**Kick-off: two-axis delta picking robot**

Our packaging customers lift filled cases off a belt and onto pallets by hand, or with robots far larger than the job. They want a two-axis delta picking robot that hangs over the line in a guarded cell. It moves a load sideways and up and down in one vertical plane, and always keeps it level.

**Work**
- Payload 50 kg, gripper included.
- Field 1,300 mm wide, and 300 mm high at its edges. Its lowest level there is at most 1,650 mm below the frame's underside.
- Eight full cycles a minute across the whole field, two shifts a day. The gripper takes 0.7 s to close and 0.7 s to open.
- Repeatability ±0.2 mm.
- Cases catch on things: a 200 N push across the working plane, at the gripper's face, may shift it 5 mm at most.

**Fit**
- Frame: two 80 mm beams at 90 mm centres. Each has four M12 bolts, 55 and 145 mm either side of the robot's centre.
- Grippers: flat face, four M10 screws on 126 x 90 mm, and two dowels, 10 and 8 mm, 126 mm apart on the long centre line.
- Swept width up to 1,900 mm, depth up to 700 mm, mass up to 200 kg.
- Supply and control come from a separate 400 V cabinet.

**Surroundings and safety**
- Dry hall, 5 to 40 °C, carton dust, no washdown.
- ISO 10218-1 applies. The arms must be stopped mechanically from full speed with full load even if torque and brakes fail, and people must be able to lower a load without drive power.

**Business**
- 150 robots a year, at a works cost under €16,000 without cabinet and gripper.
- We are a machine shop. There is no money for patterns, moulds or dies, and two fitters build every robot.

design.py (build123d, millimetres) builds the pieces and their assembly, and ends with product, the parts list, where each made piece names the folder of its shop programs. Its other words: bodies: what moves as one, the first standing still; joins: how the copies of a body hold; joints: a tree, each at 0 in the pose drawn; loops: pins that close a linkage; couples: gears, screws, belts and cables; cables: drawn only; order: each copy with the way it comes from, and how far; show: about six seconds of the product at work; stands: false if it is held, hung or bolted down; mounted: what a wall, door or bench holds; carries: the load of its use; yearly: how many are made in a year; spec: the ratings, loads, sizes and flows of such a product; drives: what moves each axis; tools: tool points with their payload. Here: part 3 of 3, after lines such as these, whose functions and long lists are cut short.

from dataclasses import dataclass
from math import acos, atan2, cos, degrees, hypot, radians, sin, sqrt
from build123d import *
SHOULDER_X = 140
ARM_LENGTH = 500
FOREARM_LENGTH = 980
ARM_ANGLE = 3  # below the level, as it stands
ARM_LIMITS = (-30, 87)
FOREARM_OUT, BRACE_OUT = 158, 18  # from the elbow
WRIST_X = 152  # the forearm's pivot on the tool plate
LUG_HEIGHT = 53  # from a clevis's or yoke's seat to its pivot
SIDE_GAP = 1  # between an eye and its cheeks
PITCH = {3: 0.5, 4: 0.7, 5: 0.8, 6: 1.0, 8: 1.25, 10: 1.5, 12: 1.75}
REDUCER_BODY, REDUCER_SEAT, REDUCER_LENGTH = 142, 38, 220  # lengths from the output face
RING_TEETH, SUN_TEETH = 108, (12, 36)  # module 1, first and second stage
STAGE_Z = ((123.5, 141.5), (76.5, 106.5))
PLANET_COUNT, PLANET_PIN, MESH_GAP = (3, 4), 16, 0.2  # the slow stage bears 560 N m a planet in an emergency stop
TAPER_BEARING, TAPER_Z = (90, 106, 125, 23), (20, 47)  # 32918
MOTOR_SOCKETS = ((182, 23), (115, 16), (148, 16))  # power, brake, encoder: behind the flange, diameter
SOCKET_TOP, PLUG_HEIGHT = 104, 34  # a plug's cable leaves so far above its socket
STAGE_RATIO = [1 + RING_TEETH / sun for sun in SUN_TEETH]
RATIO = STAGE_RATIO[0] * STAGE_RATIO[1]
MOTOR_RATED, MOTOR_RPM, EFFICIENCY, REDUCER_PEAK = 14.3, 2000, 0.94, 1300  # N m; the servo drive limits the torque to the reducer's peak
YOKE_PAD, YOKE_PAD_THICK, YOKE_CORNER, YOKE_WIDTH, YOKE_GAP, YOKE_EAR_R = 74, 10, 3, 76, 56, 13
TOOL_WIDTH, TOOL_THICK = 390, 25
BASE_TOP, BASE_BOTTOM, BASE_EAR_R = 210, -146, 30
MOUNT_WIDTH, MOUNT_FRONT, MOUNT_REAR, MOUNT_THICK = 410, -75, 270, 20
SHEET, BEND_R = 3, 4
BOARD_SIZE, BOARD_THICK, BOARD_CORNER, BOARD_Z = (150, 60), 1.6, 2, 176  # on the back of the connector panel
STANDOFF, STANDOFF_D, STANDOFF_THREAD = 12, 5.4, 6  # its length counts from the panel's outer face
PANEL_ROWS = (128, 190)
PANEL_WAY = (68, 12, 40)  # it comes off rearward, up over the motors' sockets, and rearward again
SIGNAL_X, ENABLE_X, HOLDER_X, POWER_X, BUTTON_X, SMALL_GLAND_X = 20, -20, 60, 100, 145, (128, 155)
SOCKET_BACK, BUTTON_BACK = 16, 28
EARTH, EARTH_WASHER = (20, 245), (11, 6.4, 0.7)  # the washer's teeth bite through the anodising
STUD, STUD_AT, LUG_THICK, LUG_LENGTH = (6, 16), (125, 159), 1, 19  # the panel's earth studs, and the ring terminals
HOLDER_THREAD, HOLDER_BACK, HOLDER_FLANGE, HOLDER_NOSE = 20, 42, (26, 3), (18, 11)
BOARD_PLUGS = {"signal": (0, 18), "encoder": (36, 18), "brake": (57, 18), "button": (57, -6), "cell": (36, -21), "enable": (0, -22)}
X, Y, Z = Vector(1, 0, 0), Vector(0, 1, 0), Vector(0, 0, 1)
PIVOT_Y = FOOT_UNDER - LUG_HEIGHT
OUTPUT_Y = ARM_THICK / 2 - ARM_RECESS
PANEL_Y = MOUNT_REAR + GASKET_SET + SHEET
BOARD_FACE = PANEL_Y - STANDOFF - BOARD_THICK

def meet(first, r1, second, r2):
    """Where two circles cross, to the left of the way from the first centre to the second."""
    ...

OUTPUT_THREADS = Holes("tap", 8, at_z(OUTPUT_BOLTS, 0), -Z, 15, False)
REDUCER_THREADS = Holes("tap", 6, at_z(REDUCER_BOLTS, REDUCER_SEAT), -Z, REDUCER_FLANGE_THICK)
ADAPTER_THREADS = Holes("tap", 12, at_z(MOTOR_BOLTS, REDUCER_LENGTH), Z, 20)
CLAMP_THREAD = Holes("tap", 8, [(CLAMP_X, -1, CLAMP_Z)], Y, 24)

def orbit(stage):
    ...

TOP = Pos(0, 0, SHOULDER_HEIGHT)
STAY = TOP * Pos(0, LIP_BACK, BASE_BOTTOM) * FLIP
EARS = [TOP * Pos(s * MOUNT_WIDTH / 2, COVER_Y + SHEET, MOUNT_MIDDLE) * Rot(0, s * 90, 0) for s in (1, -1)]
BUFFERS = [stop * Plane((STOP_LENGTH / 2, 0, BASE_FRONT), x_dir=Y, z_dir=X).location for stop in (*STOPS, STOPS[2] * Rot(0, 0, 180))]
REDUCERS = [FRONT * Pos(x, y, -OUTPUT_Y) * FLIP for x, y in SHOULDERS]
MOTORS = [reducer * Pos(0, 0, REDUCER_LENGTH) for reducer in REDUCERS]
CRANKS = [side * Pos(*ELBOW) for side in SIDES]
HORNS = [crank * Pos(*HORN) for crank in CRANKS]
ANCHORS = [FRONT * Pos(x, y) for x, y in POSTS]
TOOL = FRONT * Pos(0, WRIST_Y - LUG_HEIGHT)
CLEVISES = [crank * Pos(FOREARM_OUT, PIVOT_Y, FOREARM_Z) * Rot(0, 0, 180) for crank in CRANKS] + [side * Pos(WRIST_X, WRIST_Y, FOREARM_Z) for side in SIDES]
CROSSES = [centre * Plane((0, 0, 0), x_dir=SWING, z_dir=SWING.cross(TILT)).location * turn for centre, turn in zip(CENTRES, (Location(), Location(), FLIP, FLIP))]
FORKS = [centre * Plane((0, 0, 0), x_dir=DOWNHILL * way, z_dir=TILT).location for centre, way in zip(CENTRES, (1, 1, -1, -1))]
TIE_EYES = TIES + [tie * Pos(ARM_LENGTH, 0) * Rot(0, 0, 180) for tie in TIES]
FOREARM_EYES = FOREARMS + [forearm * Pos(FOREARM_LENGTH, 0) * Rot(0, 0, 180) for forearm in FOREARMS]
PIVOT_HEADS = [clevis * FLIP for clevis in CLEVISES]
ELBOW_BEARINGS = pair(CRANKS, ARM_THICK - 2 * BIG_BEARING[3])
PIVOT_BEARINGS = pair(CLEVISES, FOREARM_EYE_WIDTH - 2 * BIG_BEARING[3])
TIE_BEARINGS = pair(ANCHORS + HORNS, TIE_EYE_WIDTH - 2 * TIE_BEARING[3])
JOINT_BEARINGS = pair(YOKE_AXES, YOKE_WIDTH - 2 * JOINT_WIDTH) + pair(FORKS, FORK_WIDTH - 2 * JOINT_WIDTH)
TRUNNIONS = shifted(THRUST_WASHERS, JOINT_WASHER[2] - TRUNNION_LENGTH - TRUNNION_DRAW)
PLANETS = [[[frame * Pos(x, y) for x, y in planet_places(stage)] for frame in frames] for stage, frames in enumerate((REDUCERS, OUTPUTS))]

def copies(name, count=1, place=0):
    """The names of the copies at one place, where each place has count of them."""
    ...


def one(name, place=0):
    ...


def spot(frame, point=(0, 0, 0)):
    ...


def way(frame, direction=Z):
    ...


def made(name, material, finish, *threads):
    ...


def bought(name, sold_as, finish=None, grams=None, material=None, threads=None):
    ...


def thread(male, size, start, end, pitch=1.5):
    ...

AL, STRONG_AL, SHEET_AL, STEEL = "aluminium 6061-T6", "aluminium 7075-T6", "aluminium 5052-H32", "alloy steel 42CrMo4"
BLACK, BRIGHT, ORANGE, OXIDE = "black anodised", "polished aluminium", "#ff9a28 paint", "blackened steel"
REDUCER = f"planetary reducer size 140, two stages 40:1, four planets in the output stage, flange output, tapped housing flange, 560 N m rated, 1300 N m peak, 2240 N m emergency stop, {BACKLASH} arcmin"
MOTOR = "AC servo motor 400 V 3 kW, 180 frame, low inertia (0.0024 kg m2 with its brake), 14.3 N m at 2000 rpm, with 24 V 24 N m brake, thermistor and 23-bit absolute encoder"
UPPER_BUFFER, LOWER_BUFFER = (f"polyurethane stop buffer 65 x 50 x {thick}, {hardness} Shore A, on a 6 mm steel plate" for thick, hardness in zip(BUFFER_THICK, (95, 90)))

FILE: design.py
BUTTON, HOLDER = "guarded push button 16 mm, momentary, IP65, 24 V 3 A", "panel holder for one AA cell, M20, with sealed screw cap and spring contact, IP67"
# Cap screws are class 12.9, countersunk ones 10.9. All threads of the linkage, the stops and the drives take medium-strength threadlocker.
SCREWS = {
    "Mounting screw": "ISO4762 M10x30", "Rib screw": "ISO4762 M10x35", "Floor front screw": "ISO4762 M5x35", "Floor screw": "ISO4762 M5x16", "Stop screw": "ISO4762 M10x65",
    "Buffer screw": "ISO4762 M6x16", "Reducer screw": "ISO4762 M6x30", "Motor screw": "ISO4762 M12x35", "Clamp screw": "ISO4762 M8x25",
    "Arm screw": "ISO4762 M8x50", "Lid screw": "ISO10642 M4x16", "Post screw": "ISO4762 M10x30", "Washer screw": "ISO4762 M8x20", "Foot screw": "ISO4762 M8x25",
    "Clevis screw": "ISO4762 M8x25", "Yoke screw": "ISO4762 M6x16", "Elbow cap screw": "ISO10642 M4x12", "Retainer screw": "ISO4762 M4x16",
    "Tie pin screw": "ISO10642 M4x12", "Tie retainer screw": "ISO10642 M6x20", "Tie cap screw": "ISO10642 M4x12",
    "Pivot head screw": "ISO4762 M5x20", "Pivot cap screw": "ISO4762 M5x20", "Trunnion screw": "ISO10642 M5x30", "Stay screw": "ISO4762 M5x12", "Panel screw": "ISO4762 M5x16",
    "Socket screw": "ISO4762 M3x6", "Board screw": "ISO4762 M3x6", "Earth screw": "ISO4762 M6x12",
}
PIECES = [
    made("Mounting plate", AL, BLACK), made("Base plate", AL, BLACK), made("Rib", AL, BLACK), made("Cover", SHEET_AL, ORANGE), made("Cover stay", SHEET_AL, ORANGE),
    made("Box floor", AL, BLACK), made("Brake board", "FR4", "green plastic"),
    made("Stop block", AL, BLACK), made("Tie post", STEEL, OXIDE), made("Post washer", STEEL, OXIDE), made("Drive arm", AL, BLACK), made("Bell crank", AL, BLACK), made("Elbow foot", AL, BLACK),
    made("Elbow pin", STEEL, OXIDE), made("Elbow retainer", AL, BLACK), made("Tie eye", AL, BLACK), made("Tie spacer", STEEL, OXIDE), made("Tie pin", STEEL, OXIDE),
    made("Tie cap", AL, BLACK), made("Forearm eye", AL, BLACK), made("Clevis", AL, BLACK), made("Pivot pin", STEEL, OXIDE), made("Pivot cap", AL, BLACK),
    made("Bearing spacer", STEEL, OXIDE), made("Fork", STRONG_AL, BLACK), made("Cross", STEEL, OXIDE), made("Yoke", STRONG_AL, BLACK), made("Tool plate", AL, BLACK),
    made("Tie tube", AL, BRIGHT), made("Forearm tube", AL, BRIGHT), made("Brace tube", AL, BRIGHT),
    made("Arm lid", AL, BLACK), made("Tie retainer", AL, BLACK), made("Pivot head", AL, BLACK), made("Thrust ring", STEEL, OXIDE), made("Trunnion", "case-hardening steel 16MnCr5", OXIDE),
    made("Cover ear", SHEET_AL, ORANGE), made("Connector panel", SHEET_AL, BLACK), made("Panel gasket", "foam", "black rubber"),  # closed-cell EPDM
    bought("Reducer housing", REDUCER, "dark grey paint", 6900, "steel", REDUCER_THREADS.threads()),
    bought("Motor adapter", REDUCER, "aluminium", 1900, "aluminium", ADAPTER_THREADS.threads()),
    bought("Reducer seal", REDUCER, "black rubber", 25, "rubber FKM"),
    bought("Output bearing cup", REDUCER, "steel", 480), bought("Output bearing cone", REDUCER, "steel", 380),
    bought("Reducer output", REDUCER, "steel", 4100, "steel", OUTPUT_THREADS.threads()),
    bought("Slow planet", REDUCER, "steel", 190), bought("Reducer carrier", REDUCER, "steel", 1000), bought("Fast planet", REDUCER, "steel", 220),
    bought("Reducer input", REDUCER, "steel", 800, "steel", CLAMP_THREAD.threads()),
    bought("Input bearing outer ring", REDUCER, "steel", 160), bought("Input bearing inner ring", REDUCER, "steel", 100),
    bought("Motor housing", MOTOR, "black paint", 6800, "aluminium",
           [{"male": True, "d": size, "pitch": 1, "from": [0, SOCKET_TOP, at], "to": [0, SOCKET_TOP - 10, at]} for at, size in MOTOR_SOCKETS]),
    bought("Motor stator", MOTOR, "copper", 7500), bought("Motor rotor", MOTOR, "steel", 4200),
    bought("Motor front bearing outer ring", MOTOR, "steel", 240), bought("Motor front bearing inner ring", MOTOR, "steel", 130),
    bought("Motor rear bearing outer ring", MOTOR, "steel", 130), bought("Motor rear bearing inner ring", MOTOR, "steel", 70),
    bought("Brake magnet", MOTOR, "zinc steel", 2400), bought("Brake disc", MOTOR, "dark grey paint", 200),
    bought("Encoder", MOTOR, "grey plastic", 90), bought("Encoder disc", MOTOR, "glass", 10), bought("Encoder cover", MOTOR, "black paint", 210, "aluminium"),
    bought("Power plug", "M23 angled power plug, keyed, 630 V 28 A", "nickel", 120, "brass", thread(False, 23, -10, 0, 1)),
    bought("Brake plug", "M16 plug, keyed, 2 poles, 5 A", "nickel", 30, "brass", thread(False, 16, -10, 0, 1)),
    bought("Encoder plug", "M16 shielded plug, keyed, 6 poles", "nickel", 30, "brass", thread(False, 16, -10, 0, 1)),
    bought("Pivot bearing outer ring", "ball bearing 6908-2RS C3 40x62x12", "steel", 70), bought("Pivot bearing inner ring", "ball bearing 6908-2RS C3 40x62x12", "steel", 42),
    bought("Tie bearing outer ring", "ball bearing 6004-2RS C3 20x42x12", "steel", 46), bought("Tie bearing inner ring", "ball bearing 6004-2RS C3 20x42x12", "steel", 23),
    *(bought(f"Joint bearing {part}", "drawn cup needle roller bearing HK1012-RS 10x14x12, sealed", "steel", grams, "steel") for part, grams in (("outer ring", 2.4), ("needles", 2))),
    bought("Thrust washer", "thrust washer EGW10 10x20x1.5, steel-backed, PTFE-lined", OXIDE, 2.6, "steel"),
    bought("Upper buffer", UPPER_BUFFER, "black rubber", 118, "TPU"), bought("Upper buffer plate", UPPER_BUFFER, "zinc steel", 150, "steel"),
    bought("Lower buffer", LOWER_BUFFER, "black rubber", 160, "TPU"), bought("Lower buffer plate", LOWER_BUFFER, "zinc steel", 150, "steel"),
    bought("Power gland", "GLAND M16"), bought("Small gland", "GLAND M12"),
    bought("Large lock nut", "gland lock nut M16x1.5", "nickel", 5, "brass", thread(False, 16, 0, 4)),
    bought("Small lock nut", "gland lock nut M12x1.5", "nickel", 4, "brass", thread(False, 12, 0, 4)),
    *(bought(name, BUTTON, "nickel", 18, "brass", thread(True, 16, 0, -16)) for name in ("Brake release button", "Enable button")),
    bought("Cell holder", HOLDER, "black plastic", 12, "PA6", thread(True, HOLDER_THREAD, 0, -14) + thread(True, HOLDER_NOSE[0], HOLDER_NOSE[1], HOLDER_FLANGE[1], 1)),
    bought("Cell cap", HOLDER, "black plastic", 5, "PA6", thread(False, HOLDER_NOSE[0], HOLDER_FLANGE[1], HOLDER_NOSE[1], 1)),
    bought("Holder nut", "gland lock nut M20x1.5", "nickel", 6, "brass", thread(False, HOLDER_THREAD, 0, 4)),
    bought("Backup cell", "primary cell ER14505, AA, 3.6 V 2.4 Ah", "grey plastic", 18),
    bought("Power socket", "M23 flange socket, keyed, 6 poles, 630 V 28 A", "nickel", 45), bought("Signal socket", "M23 flange socket, keyed, 12 poles, 7 A", "nickel", 45),
    bought("Earth washer", "toothed lock washer DIN 6798 A M6", "zinc steel", 0.4, "spring steel"),
    bought("Earth lug", "ring terminal M6 for 1.5 mm2", "tin", 2, "copper"),
    bought("Earth stud", "STUD M6x16"), bought("Earth nut", "ISO4032 M6"),
    bought("Standoff", "blind self-clinching standoff M3 x 12, for a 5.4 hole", "zinc steel", 2, "steel", thread(False, 3, STANDOFF, STANDOFF - STANDOFF_THREAD, PITCH[3])),
    *(bought(f"{name} dowel", "ISO2338 8x20") for name in ("Base", "Arm", "Foot", "Clevis", "Yoke")), bought("Stop dowel", "ISO2338 16x32"),
    bought("Reducer dowel", "diamond locating pin 6 x 16, hardened, shank m6, head 5.95", "steel", 3, "steel"),
    bought("Stay washer", "ISO7089 M5", OXIDE), bought("Panel washer", "ISO7089 M5", OXIDE),
    *(bought(name, size, OXIDE) for name, size in SCREWS.items()),
]

HANDS = ("right", "left")
UP, DOWN, REAR, FORWARD = [0, 0, 1], [0, 0, -1], [0, 1, 0], [0, -1, 0]
FIXED_REDUCER = {"Reducer housing": 1, "Motor adapter": 1, "Reducer seal": 1, "Output bearing cup": 2, "Input bearing outer ring": 1}
MOVING_REDUCER = {"Reducer output": 1, "Output bearing cone": 2, "Slow planet": PLANET_COUNT[1], "Reducer carrier": 1, "Fast planet": PLANET_COUNT[0], "Reducer input": 1, "Input bearing inner ring": 1}
FIXED_MOTOR = ["Motor housing", "Motor stator", "Motor front bearing outer ring", "Motor rear bearing outer ring", "Brake magnet", "Encoder", "Encoder cover"]
MOVING_MOTOR = ["Motor rotor", "Motor front bearing inner ring", "Motor rear bearing inner ring", "Brake disc", "Encoder disc"]


def each(counts, place):
    return [copy for name, count in counts.items() for copy in copies(name, count, place)]


def lug_copies(end):
    """What is fast to the elbow foot (ends 0 and 1) or the tool plate (ends 2 and 3) at one forearm and its brace."""
    return each({"Clevis": 1, "Clevis dowel": 2, "Clevis screw": 4, "Thrust ring": 1, "Pivot pin": 1, "Pivot head": 1, "Pivot head screw": 4, "Pivot cap": 1, "Pivot cap screw": 4,
                 "Bearing spacer": 1, "Pivot bearing inner ring": 2, "Yoke": 1, "Yoke dowel": 2, "Yoke screw": 4, "Joint bearing outer ring": 2, "Thrust washer": 2}, end)


def bodies_of(k):
    hand, ends = HANDS[k], (k, k + 2)
    return {
        f"{hand} arm": each({"Drive arm": 1, "Arm lid": 1, "Lid screw": 8, "Arm screw": 11, "Arm dowel": 1, "Reducer output": 1, "Output bearing cone": 2}, k)
        + copies("Pivot bearing outer ring", 2, k + 4),
        f"{hand} rotor": [one(name, k) for name in (*MOVING_MOTOR, "Reducer input", "Input bearing inner ring", "Clamp screw")],
        f"{hand} carrier": copies("Reducer carrier", 1, k),
        **{f"{hand} {speed.lower()} planet {n + 1}": [planet] for speed, count in zip(("Fast", "Slow"), PLANET_COUNT) for n, planet in enumerate(copies(f"{speed} planet", count, k))},
        f"{hand} crank": each({"Bell crank": 1, "Elbow foot": 1, "Foot screw": 6, "Foot dowel": 2, "Elbow pin": 1, "Elbow cap screw": 4, "Elbow retainer": 1, "Retainer screw": 4,
                               "Tie pin": 1, "Tie pin screw": 4, "Tie retainer": 1, "Tie retainer screw": 1, "Tie cap": 1, "Tie cap screw": 4}, k)
        + each({"Tie spacer": 1, "Tie bearing inner ring": 2}, k + 2) + each({"Bearing spacer": 1, "Pivot bearing inner ring": 2}, k + 4) + lug_copies(k),
        f"{hand} tie rod": [one("Tie tube", k), *(copy for end in ends for copy in each({"Tie eye": 1, "Tie bearing outer ring": 2}, end))],
        f"{hand} forearm": [one("Forearm tube", k), *(copy for end in ends for copy in each({"Forearm eye": 1, "Pivot bearing outer ring": 2}, end))],
        f"{hand} brace": [one("Brace tube", k), *(copy for end in ends for copy in (one("Fork", end), *each({"Joint bearing outer ring": 2, "Thrust washer": 2}, end + 4)))],
        **{f"{hand} {name} cross": [one("Cross", end), *(copy for place in (end, end + 4) for copy in each({"Trunnion": 2, "Trunnion screw": 2, "Joint bearing needles": 2}, place))]
           for name, end in zip(("upper", "lower"), ends)},
    }


def joins_of(k):
    """Tubes, lids and the thrust washers' backs are bonded with epoxy, and the buffers come bonded to their plates; outer rings, thrust rings and dowels are pressed."""
    def join(how, host, guests):
        return [[guest, host, how] for guest in guests]

    joins = (join("press", one("Drive arm", k), [one("Arm dowel", k), *copies("Pivot bearing outer ring", 2, k + 4)]) + join("press", one("Elbow foot", k), copies("Foot dowel", 2, k))
             + join("clamp", one("Motor rotor", k), [one("Reducer input", k)]) + join("glue", one("Drive arm", k), [one("Arm lid", k)]))
    joins += [[one(name, k), one(f"{name} plate", k), "glue"] for name in ("Upper buffer", "Lower buffer")]
    for end in (k, k + 2):
        joins += join("glue", one("Tie eye", end), [one("Tie tube", k)]) + join("glue", one("Forearm eye", end), [one("Forearm tube", k)]) + join("glue", one("Fork", end), [one("Brace tube", k)])
        joins += join("press", one("Tie eye", end), copies("Tie bearing outer ring", 2, end)) + join("press", one("Forearm eye", end), copies("Pivot bearing outer ring", 2, end))
        joins += join("press", one("Yoke", end), each({"Joint bearing outer ring": 2, "Yoke dowel": 2}, end)) + join("press", one("Fork", end), copies("Joint bearing outer ring", 2, end + 4))
        joins += join("glue", one("Yoke", end), copies("Thrust washer", 2, end)) + join("glue", one("Fork", end), copies("Thrust washer", 2, end + 4))
        joins += join("press", one("Clevis", end), each({"Clevis dowel": 2, "Thrust ring": 1}, end))
    return joins


def hinge(name, on, moves, frame, axis=Z, **more):
    return {"name": name, "type": "hinge", "on": on, "moves": moves, "at": spot(frame), "axis": way(frame, axis), **more}


def joints_of(k):
    """A shoulder's angle counts downward. The linkage's own hinges swing only as far as the shoulders take them, and are given no range"""
    hand, inward = HANDS[k], Z * (1, -1)[k]
    planets = [hinge(f"{hand} {speed} planet {n + 1}", f"{hand} {carrier}", f"{hand} {speed} planet {n + 1}", place * Pos(0, 0, sum(STAGE_Z[stage]) / 2), inward)
               for stage, (speed, carrier) in enumerate((("fast", "carrier"), ("slow", "arm"))) for n, place in enumerate(PLANETS[stage][k])]
    return [
        hinge(f"{hand} shoulder", "base", f"{hand} arm", REDUCERS[k] * Pos(0, 0, TAPER_Z[1]), inward, range=[limit - ARM_ANGLE for limit in ARM_LIMITS]),
        hinge(f"{hand} rotor", "base", f"{hand} rotor", MOTORS[k], inward),
        hinge(f"{hand} carrier", "base", f"{hand} carrier", REDUCERS[k] * Pos(0, 0, STAGE_Z[0][0]), inward),
        *planets,
        hinge(f"{hand} elbow", f"{hand} arm", f"{hand} crank", CRANKS[k]),
        hinge(f"{hand} tie pivot", "base", f"{hand} tie rod", ANCHORS[k]),
        hinge(f"{hand} forearm pivot", f"{hand} crank", f"{hand} forearm", CLEVISES[k]),
        hinge(f"{hand} upper yoke", f"{hand} crank", f"{hand} upper cross", CROSSES[k], X),
        hinge(f"{hand} upper fork", f"{hand} upper cross", f"{hand} brace", FORKS[k]),
        hinge(f"{hand} lower fork", f"{hand} brace", f"{hand} lower cross", FORKS[k + 2]),
    ]


def loop(first, second, frame, axis=Z):
    return {"between": [first, second], "at": spot(frame), "axis": way(frame, axis)}


def couples_of(k):
    hand, ring = HANDS[k], one("Reducer housing", k)

    def geared(follower, drive, ratio, first, second):
        return {"follows": f"{hand} {follower}", "drive": f"{hand} {drive}", "ratio": ratio, "between": [first, second], "unit": True}

    return [
        geared("carrier", "shoulder", STAGE_RATIO[1], one("Reducer carrier", k), one("Reducer output", k)),
        geared("rotor", "carrier", STAGE_RATIO[0], one("Reducer input", k), one("Reducer carrier", k)),
        *(geared(f"{speed.lower()} planet {n + 1}", carrier, -RING_TEETH / (RING_TEETH - 2 * orbit(stage)), planet, ring)
          for stage, (speed, carrier) in enumerate((("Fast", "carrier"), ("Slow", "shoulder"))) for n, planet in enumerate(copies(f"{speed} planet", PLANET_COUNT[stage], k))),
    ]


# ---------------------------------------------------------------- order of assembly
# A forearm's eye passes its thrust ring a little toward the open ear, and is then drawn onto it. For that the tool plate goes up slightly askew.
EYE_ASIDE, TOOL_ASKEW = SIDE_GAP / 2, {"at": spot(TOOL), "axis": UP, "angle": 0.1}


def put(what, source=None, travel=60, aside=None, turn=None):
    step = {"put": [what] if isinstance(what, str) else what} | ({"turn": turn} if turn else {})
    if aside:
        return step | {"path": [aside, [travel * v for v in source]]}
    return step | ({"from": source, "travel": travel} if source else {})


def group(name, steps, source, travel, **offset):
    return [{"group": name, "steps": steps}, put(f"@{name}", source, travel, **offset)]


def fit_bearings(kind, spacer, place, frames):
    """A bearing from one face, the spacer and the second bearing from the other."""
    first, second = (2 * place + n for n in range(2))
    rings = [[one(f"{kind} bearing {ring} ring", n) for ring in ("outer", "inner")] for n in (first, second)]
    return [put(rings[0], way(frames[first]), 30), put(one(spacer, place), way(frames[second]), 50), put(rings[1], way(frames[second]), 30)]


def fit_screwed(name, screws, place, source, travel=40):
    """A piece and its screws, from one side. screws: their name and count."""
    return [put(one(name, place), source, travel), put(copies(*screws, place), source, 30)]


def fit_joint_bearings(place):
    """Each cup is pressed in with a stepped mandrel, which stops on the ear and then centres the washer."""
    return [put([one(name, n) for name in names], way(JOINT_BEARINGS[n]), 15) for n in (2 * place, 2 * place + 1)
            for names in (("Joint bearing outer ring", "Joint bearing needles"), ("Thrust washer",))]


def fit_trunnions(place):
    return [step for n in (2 * place, 2 * place + 1) for step in fit_screwed("Trunnion", ("Trunnion screw", 1), n, way(TRUNNIONS[n]), 25)]


def rod(name, k, eye, frames, fill, source, travel, **offset):
    """A tube bonded into its two ends, each of which is filled first."""
    steps = [put(one(name, k))]
    for end in (k, k + 2):
        steps += group(f"{eye.lower()} {end + 1}", [put(one(eye, end)), *fill(end)], way(frames[end], -X), 70)
    return group(f"{HANDS[k]} {name.lower()}", steps, source, travel, **offset)


def fill_fork(end):
    return [*fit_joint_bearings(end + 4), put(one("Cross", end), way(FORKS[end], -X), 50), *fit_trunnions(end + 4)]


def fit_yoke(end):
    out, back = (DOWN, UP) if end < 2 else (UP, DOWN)
    return [*group(f"yoke {end + 1}", [put(one("Yoke", end)), put(copies("Yoke dowel", 2, end), back, 20), *fit_joint_bearings(end)], out, 30), put(copies("Yoke screw", 4, end), out, 90)]


def fit_clevis(end):
    out, back = (DOWN, UP) if end < 2 else (UP, DOWN)
    ring = {"put": [one("Thrust ring", end)], "path": [way(CLEVISES[end], Z * 15), way(CLEVISES[end], Y * 60)]}
    return [*group(f"clevis {end + 1}", [put(one("Clevis", end)), put(copies("Clevis dowel", 2, end), back, 20), ring], out, 30), put(copies("Clevis screw", 4, end), out, 110)]


def pin_forearm(end):
    back = way(PIVOT_HEADS[end])
    return [*group(f"pivot pin {end + 1}", [put(one("Pivot pin", end)), *fit_screwed("Pivot head", ("Pivot head screw", 4), end, back)], back, 100),
            *fit_screwed("Pivot cap", ("Pivot cap screw", 4), end, way(CLEVISES[end]))]


def order_of_drive(k):
    return [
        put(each(FIXED_REDUCER | MOVING_REDUCER, k), REAR, 300), put(copies("Reducer screw", 12, k), FORWARD),
        put([one(name, k) for name in FIXED_MOTOR + MOVING_MOTOR], REAR, 120), put(copies("Motor screw", 4, k), REAR),
        put(one("Clamp screw", k), DOWN, 100),
    ]


def order_of_linkage(k):
    hand, crank = HANDS[k], CRANKS[k]
    return [
        *group(f"{hand} arm", [put(one("Drive arm", k)), *fit_screwed("Arm lid", ("Lid screw", 8), k, REAR), put(one("Arm dowel", k), REAR, 25),
                               *fit_bearings("Pivot", "Bearing spacer", k + 4, PIVOT_BEARINGS + ELBOW_BEARINGS)], FORWARD, 80),
        put(copies("Arm screw", 11, k), FORWARD),
        *rod("Tie tube", k, "Tie eye", TIE_EYES, lambda end: fit_bearings("Tie", "Tie spacer", end, TIE_BEARINGS), FORWARD, 80),
        put(one("Post washer", k), FORWARD), put(one("Washer screw", k), FORWARD),
        *group(f"{hand} crank", [put(one("Elbow foot", k)), put(copies("Foot dowel", 2, k), UP, 20), put(one("Bell crank", k), UP, 30), put(copies("Foot screw", 6, k), DOWN, 40),
                                 *fit_yoke(k), *fit_clevis(k)], way(crank, X), 150),
        *fit_screwed("Elbow pin", ("Elbow cap screw", 4), k, way(crank, -Z), 100), *fit_screwed("Elbow retainer", ("Retainer screw", 4), k, way(crank)),
        *fit_screwed("Tie pin", ("Tie pin screw", 4), k, way(crank, -Z), 60), *fit_screwed("Tie retainer", ("Tie retainer screw", 1), k, way(crank)),
        *fit_screwed("Tie cap", ("Tie cap screw", 4), k, way(crank)),
        *rod("Brace tube", k, "Fork", FORKS, fill_fork, DOWN, 70), *fit_trunnions(k),
        *rod("Forearm tube", k, "Forearm eye", FOREARM_EYES, lambda end: fit_bearings("Pivot", "Bearing spacer", end, PIVOT_BEARINGS), DOWN, 90, aside=way(CLEVISES[k], Z * EYE_ASIDE)),
        *pin_forearm(k),
    ]


def fit_buffer(name, k, place):
    out = way(BUFFERS[place])
    return [put([one(name, k), one(f"{name} plate", k)], out, 30), put(copies("Buffer screw", 2, place), out, 70)]


def order_of_stops():
    buffers = [fit_buffer("Upper buffer", 0, 0), fit_buffer("Upper buffer", 1, 1), fit_buffer("Lower buffer", 0, 2) + fit_buffer("Lower buffer", 1, 3)]
    return [*(step for n, steps in enumerate(buffers) for step in group(f"stop {n + 1}", [put(one("Stop block", n)), *steps], FORWARD, 80)), put(copies("Stop screw", 12), FORWARD, 80)]


ORDER = [
    put("Mounting plate-1"),
    *group("base plate", [put("Base plate-1"), put(copies("Stop dowel", 6), FORWARD), put(copies("Reducer dowel", 2), REAR), put(copies("Base dowel", 2), UP, 25),
                          put(copies("Rib", 2), REAR), put(copies("Rib screw", 4), FORWARD), put(copies("Tie post", 2), FORWARD), put(copies("Post screw", 2), REAR)], DOWN, 60),
    put(copies("Mounting screw", 12), UP),
    put(copies("Earth washer", 2), DOWN, 30), put(copies("Earth lug", 2), DOWN, 30), put(copies("Earth screw", 2), DOWN, 30),
    put("Box floor-1", REAR, 220), put(copies("Floor front screw", 3), FORWARD), put(copies("Floor screw", 6), DOWN, 30),
    *order_of_drive(0), *order_of_drive(1),
    *order_of_stops(),
    *order_of_linkage(0), *order_of_linkage(1),
    *group("tool plate", [put("Tool plate-1"), *fit_yoke(2), *fit_yoke(3), *fit_clevis(2), *fit_clevis(3)], DOWN, 100, turn=TOOL_ASKEW),
    *fit_trunnions(2), *fit_trunnions(3), *pin_forearm(2), *pin_forearm(3),
    {"group": "connector panel", "steps": [
        put("Connector panel-1"), put(copies("Standoff", 4) + copies("Earth stud", 2), REAR, 20),
        put([*copies("Power gland", 2), *copies("Small gland", 4), *copies("Brake release button", 2), "Enable button-1", *copies("Cell holder", 2)], REAR, 60),
        put(copies("Large lock nut", 5) + copies("Small lock nut", 4) + copies("Holder nut", 2), FORWARD, 60),
        put([*copies("Power socket", 2), "Signal socket-1"], REAR, 30), put(copies("Socket screw", 12), REAR, 30),
        put("Brake board-1", FORWARD, 40), put(copies("Board screw", 4), FORWARD, 40), put("Panel gasket-1", FORWARD, 60),
        *(put(copies(name, 2, place), FORWARD, 30) for name, place in (("Earth washer", 1), ("Earth lug", 1), ("Earth lug", 2), ("Earth nut", 0)))]},
    {"put": ["@connector panel"], "path": [[0, PANEL_WAY[0], 0], [0, 0, PANEL_WAY[1]], [0, PANEL_WAY[2], 0], [0, 0, 120]]},
    put(copies("Panel washer", 12), REAR, 30), put(copies("Panel screw", 12), REAR, 30),
    put([copy for lead in ("Power", "Brake", "Encoder") for copy in copies(f"{lead} plug", 2)], UP, 30),
    put(copies("Backup cell", 2), REAR, 60), put(copies("Cell cap", 2), REAR, 30),
    *group("cover", [put("Cover-1"), put(["Cover stay-1", *copies("Cover ear", 2)], REAR)], FORWARD, 200),
    *(put(copies(name, 2, place), way(frame), 30) for place, frame in enumerate((*EARS, STAY)) for name in ("Stay washer", "Stay screw")),
]


# ---------------------------------------------------------------- wiring
def cable(d, finish, *stations):
    """Stations are (x, y, height above the shoulders, direction); none of the cables moves."""
    return {"d": d, "finish": finish, "through": [["base", spot(TOP, point), direction] for *point, direction in stations]}


def u_turn(start, end, y, heading):
    """Half a circle from one (x, height) to another, entered along heading."""
    across = Vector(end[0] - start[0], 0, end[1] - start[1])
    crown = ((start[0] + end[0]) / 2, y + heading[1] * across.length / 2, (start[1] + end[1]) / 2, list(across.normalized()))
    return [(start[0], y, start[1], heading), crown, (end[0], y, end[1], [-v for v in heading])]


PLUG_ROOM, BEND_ROOM, BOND_TURN = 25, 14, 150  # in front of the board; for an earth wire's bend; where a bonding lead turns back


def to_board(x, y, z, plug, side=1):
    """From the back of the panel, round in a bow and into a header on the board. The lead's own plug is left out"""
    header, turn = (side * BOARD_PLUGS[plug][0], BOARD_Z + BOARD_PLUGS[plug][1]), min(y - 4, BOARD_FACE - PLUG_ROOM)
    return [(side * x, y, z, FORWARD), *u_turn((side * x, z), header, turn, FORWARD), (header[0], BOARD_FACE, header[1], REAR)]

def earth_wires(side):
    """From a power socket to its stud on the panel, and from there to the mounting plate. That lead is 430 long, so that the panel can lie on the motors."""
    (x, z), barrel = STUD_AT, EARTH_WASHER[2] + 2.5
    y, pin, lug = PANEL_Y - SHEET - barrel, side * (x - LUG_LENGTH - BEND_ROOM), (side * EARTH[0], BASE_TOP - barrel)
    wall = side * (x + LUG_LENGTH + BEND_ROOM)
    return [cable(3, "green rubber", (side * (x - LUG_LENGTH), y, z, [-side, 0, 0]), *u_turn((pin, z), (pin, PANEL_ROWS[0]), y - BEND_ROOM, FORWARD),
                  (pin, PANEL_Y - SOCKET_BACK, PANEL_ROWS[0], REAR)),
            cable(3, "green rubber", (side * (x + LUG_LENGTH), y - LUG_THICK, z, [side, 0, 0]), (wall, y - LUG_THICK - BEND_ROOM, z, FORWARD),
                  *u_turn((wall, z), lug, BOND_TURN, FORWARD), (lug[0], EARTH[1] - LUG_LENGTH, lug[1], REAR))]


def cables_of(side):
    flange, terminals, (low, high) = OUTPUT_Y + REDUCER_LENGTH, PANEL_Y - SOCKET_BACK, PANEL_ROWS
    motor, socket, gland = (side * SHOULDER_X, SOCKET_TOP + PLUG_HEIGHT), (side * POWER_X, low), (side * POWER_X, high)
    leads = [cable(10, "orange rubber", *u_turn(motor, gland, flange + sum(MOTOR_SOCKETS[0]), REAR), *u_turn(gland, socket, terminals, FORWARD))]
    for (at, _), x, plug, finish in zip(MOTOR_SOCKETS[1:], SMALL_GLAND_X, ("brake", "encoder"), ("black rubber", "green rubber")):
        leads.append(cable(6, finish, (motor[0], flange + at, motor[1], UP), (side * (SHOULDER_X + 2 * x) / 3, flange + at - 38, high, FORWARD),
                           (side * x, PANEL_Y + 24, high, FORWARD), *to_board(x, MOUNT_REAR - 8, high, plug, side)))
    return [*leads, cable(4, "grey rubber", *to_board(BUTTON_X, PANEL_Y - BUTTON_BACK, low, "button", side)),
            cable(3, "red rubber", *to_board(HOLDER_X, PANEL_Y - HOLDER_BACK, low, "cell", side)), *earth_wires(side)]


# ---------------------------------------------------------------- at work
def shoulders_for(x, drop):
    """The shoulders' angles that bring the tool plate's face to x, that far below them."""
    angles = {}
    for hand, side in zip(HANDS, (1, -1)):
        wrist = (side * x + WRIST_X - FOREARM_OUT, TOOL_THICK + LUG_HEIGHT - PIVOT_Y - drop)
        elbow = meet((SHOULDER_X, 0), ARM_LENGTH, wrist, FOREARM_LENGTH)
        angles[f"{hand} shoulder"] = round(-degrees(atan2(elbow[1], elbow[0] - SHOULDER_X)) - ARM_ANGLE, 1)
    return angles


HOME = {f"{hand} shoulder": 0 for hand in HANDS}
EDGE, HIGH, LOW, DEEPEST = 650, 920, 1220, 1450  # the field is 1,300 wide and 300 high at its edges
CYCLE = [(-EDGE, HIGH, 0.9), (-EDGE, LOW, 0.6), (-EDGE, HIGH, 0.6), (0, HIGH, 0.7), (EDGE, HIGH, 0.8), (EDGE, LOW, 0.6), (EDGE, HIGH, 0.6), (0, DEEPEST, 0.9)]  # pick, carry, place

product = {
    "name": "Two-axis delta picking robot",
    "yearly": 150,
    "pieces": {name: piece for entry in PIECES for name, piece in entry.items()},
    "bodies": {"base": ["Mounting plate-1"], **bodies_of(0), **bodies_of(1), "tool plate": ["Tool plate-1", *lug_copies(2), *lug_copies(3)]},
    "joins": [*joins_of(0), *joins_of(1), *([tab, "Cover-1", "weld"] for tab in ("Cover stay-1", *copies("Cover ear", 2))),  # TIG fillets on the cover's back
              *([dowel, "Base plate-1", "press"] for dowel in each({"Base dowel": 2, "Reducer dowel": 2, "Stop dowel": 6}, 0)),
              *([clinched, "Connector panel-1", "press"] for clinched in each({"Standoff": 4, "Earth stud": 2}, 0))],
    "joints": [*joints_of(0), *joints_of(1), hinge("right wrist", "right forearm", "tool plate", CLEVISES[2])],
    "loops": [*(loop(f"{hand} tie rod", f"{hand} crank", HORNS[k]) for k, hand in enumerate(HANDS)), loop("left forearm", "tool plate", CLEVISES[3]),
              *(loop(f"{hand} lower cross", "tool plate", CROSSES[k + 2] * Pos(ear * (YOKE_WIDTH + YOKE_GAP) / 4, 0), X) for k, hand in enumerate(HANDS) for ear in (1, -1))],
    "couples": couples_of(0) + couples_of(1),
    "drives": [{"joint": f"{hand} shoulder", "by": [one("Motor stator", k), one("Motor rotor", k)], "rated": round(MOTOR_RATED * RATIO * EFFICIENCY), "peak": REDUCER_PEAK,
                "speed": 6 * MOTOR_RPM / RATIO, "brake": True} for k, hand in enumerate(HANDS)],
    "tools": [{"on": "Tool plate-1", "at": spot(TOOL, (0, -TOOL_THICK, 0)), "payload_kg": 50}],
    "carries": [{"on": ["Tool plate-1"], "newtons": 490}],
    # Supply, all from the control cabinet:
    #   400 V three-phase, 6 A rated and 18 A peak an axis: servo drive > power socket > 4 x 1.5 mm2 cable > motor; its earth core also goes to a stud on the panel,
    #     and a bonding lead from there to a screw under the mounting plate. With the motors' plugs drawn, these two leads are all that ties the panel to the robot.
    #     The sockets' shells are earthed through their screws. The servo drives guard the motors against overload, by current and by thermistor.
    #   24 V 1 A from each drive's brake output: signal socket > board > brake cable > brake coil.
    #   24 V 3 A to release the brakes by hand: signal socket > board, resettable fuse F1 > enable button > an arm's release button > board > brake cable > brake coil.
    #     This line is dead in operation and after a stop. The cabinet's key switch feeds it, and only while both drives are off and their dynamic brakes short the
    #     windings, so that a released arm sinks slowly. Both buttons must be held: one stuck contact opens no brake.
    #   5 V 0.2 A and RS-485 from each drive's encoder input: signal socket > board > encoder cable > encoder, which also reports the thermistor.
    #   A 3.6 V lithium cell for each encoder: holder in the panel > board > encoder cable. It keeps the turn counter while the cabinet is off, and is changed with the cabinet on.
    #   Each kind of lead has a plug of its own, which fits no other header: cells JST PH, brakes Mini-Fit Jr, release buttons 2-pole, enable button 3-pole single-row,
    #     encoders 6-pole and cabinet 12-pole Micro-Fit. No cell can be plugged onto 24 V.
    # The stop buttons act on the cabinet's safety relay, which takes the torque off both drives and the 24 V off both brake outputs, and won't reset with the release line live.
    "cables": [*cables_of(1), *cables_of(-1), cable(8, "grey rubber", *to_board(SIGNAL_X, PANEL_Y - SOCKET_BACK, PANEL_ROWS[0], "signal")),
               cable(4, "grey rubber", *to_board(ENABLE_X, PANEL_Y - BUTTON_BACK, PANEL_ROWS[0], "enable"))],
    "order": ORDER,
    "show": [*({"move": shoulders_for(x, drop), "seconds": seconds} for x, drop, seconds in CYCLE), {"move": HOME, "seconds": 0.7}],
    "stands": False,
    "mounted": ["Mounting plate-1"],
    "spec": {"grams": 150000, "volts": 400, "mates": [["Mounting plate-1", "M12"], ["Tool plate-1", "M10"]]},
}
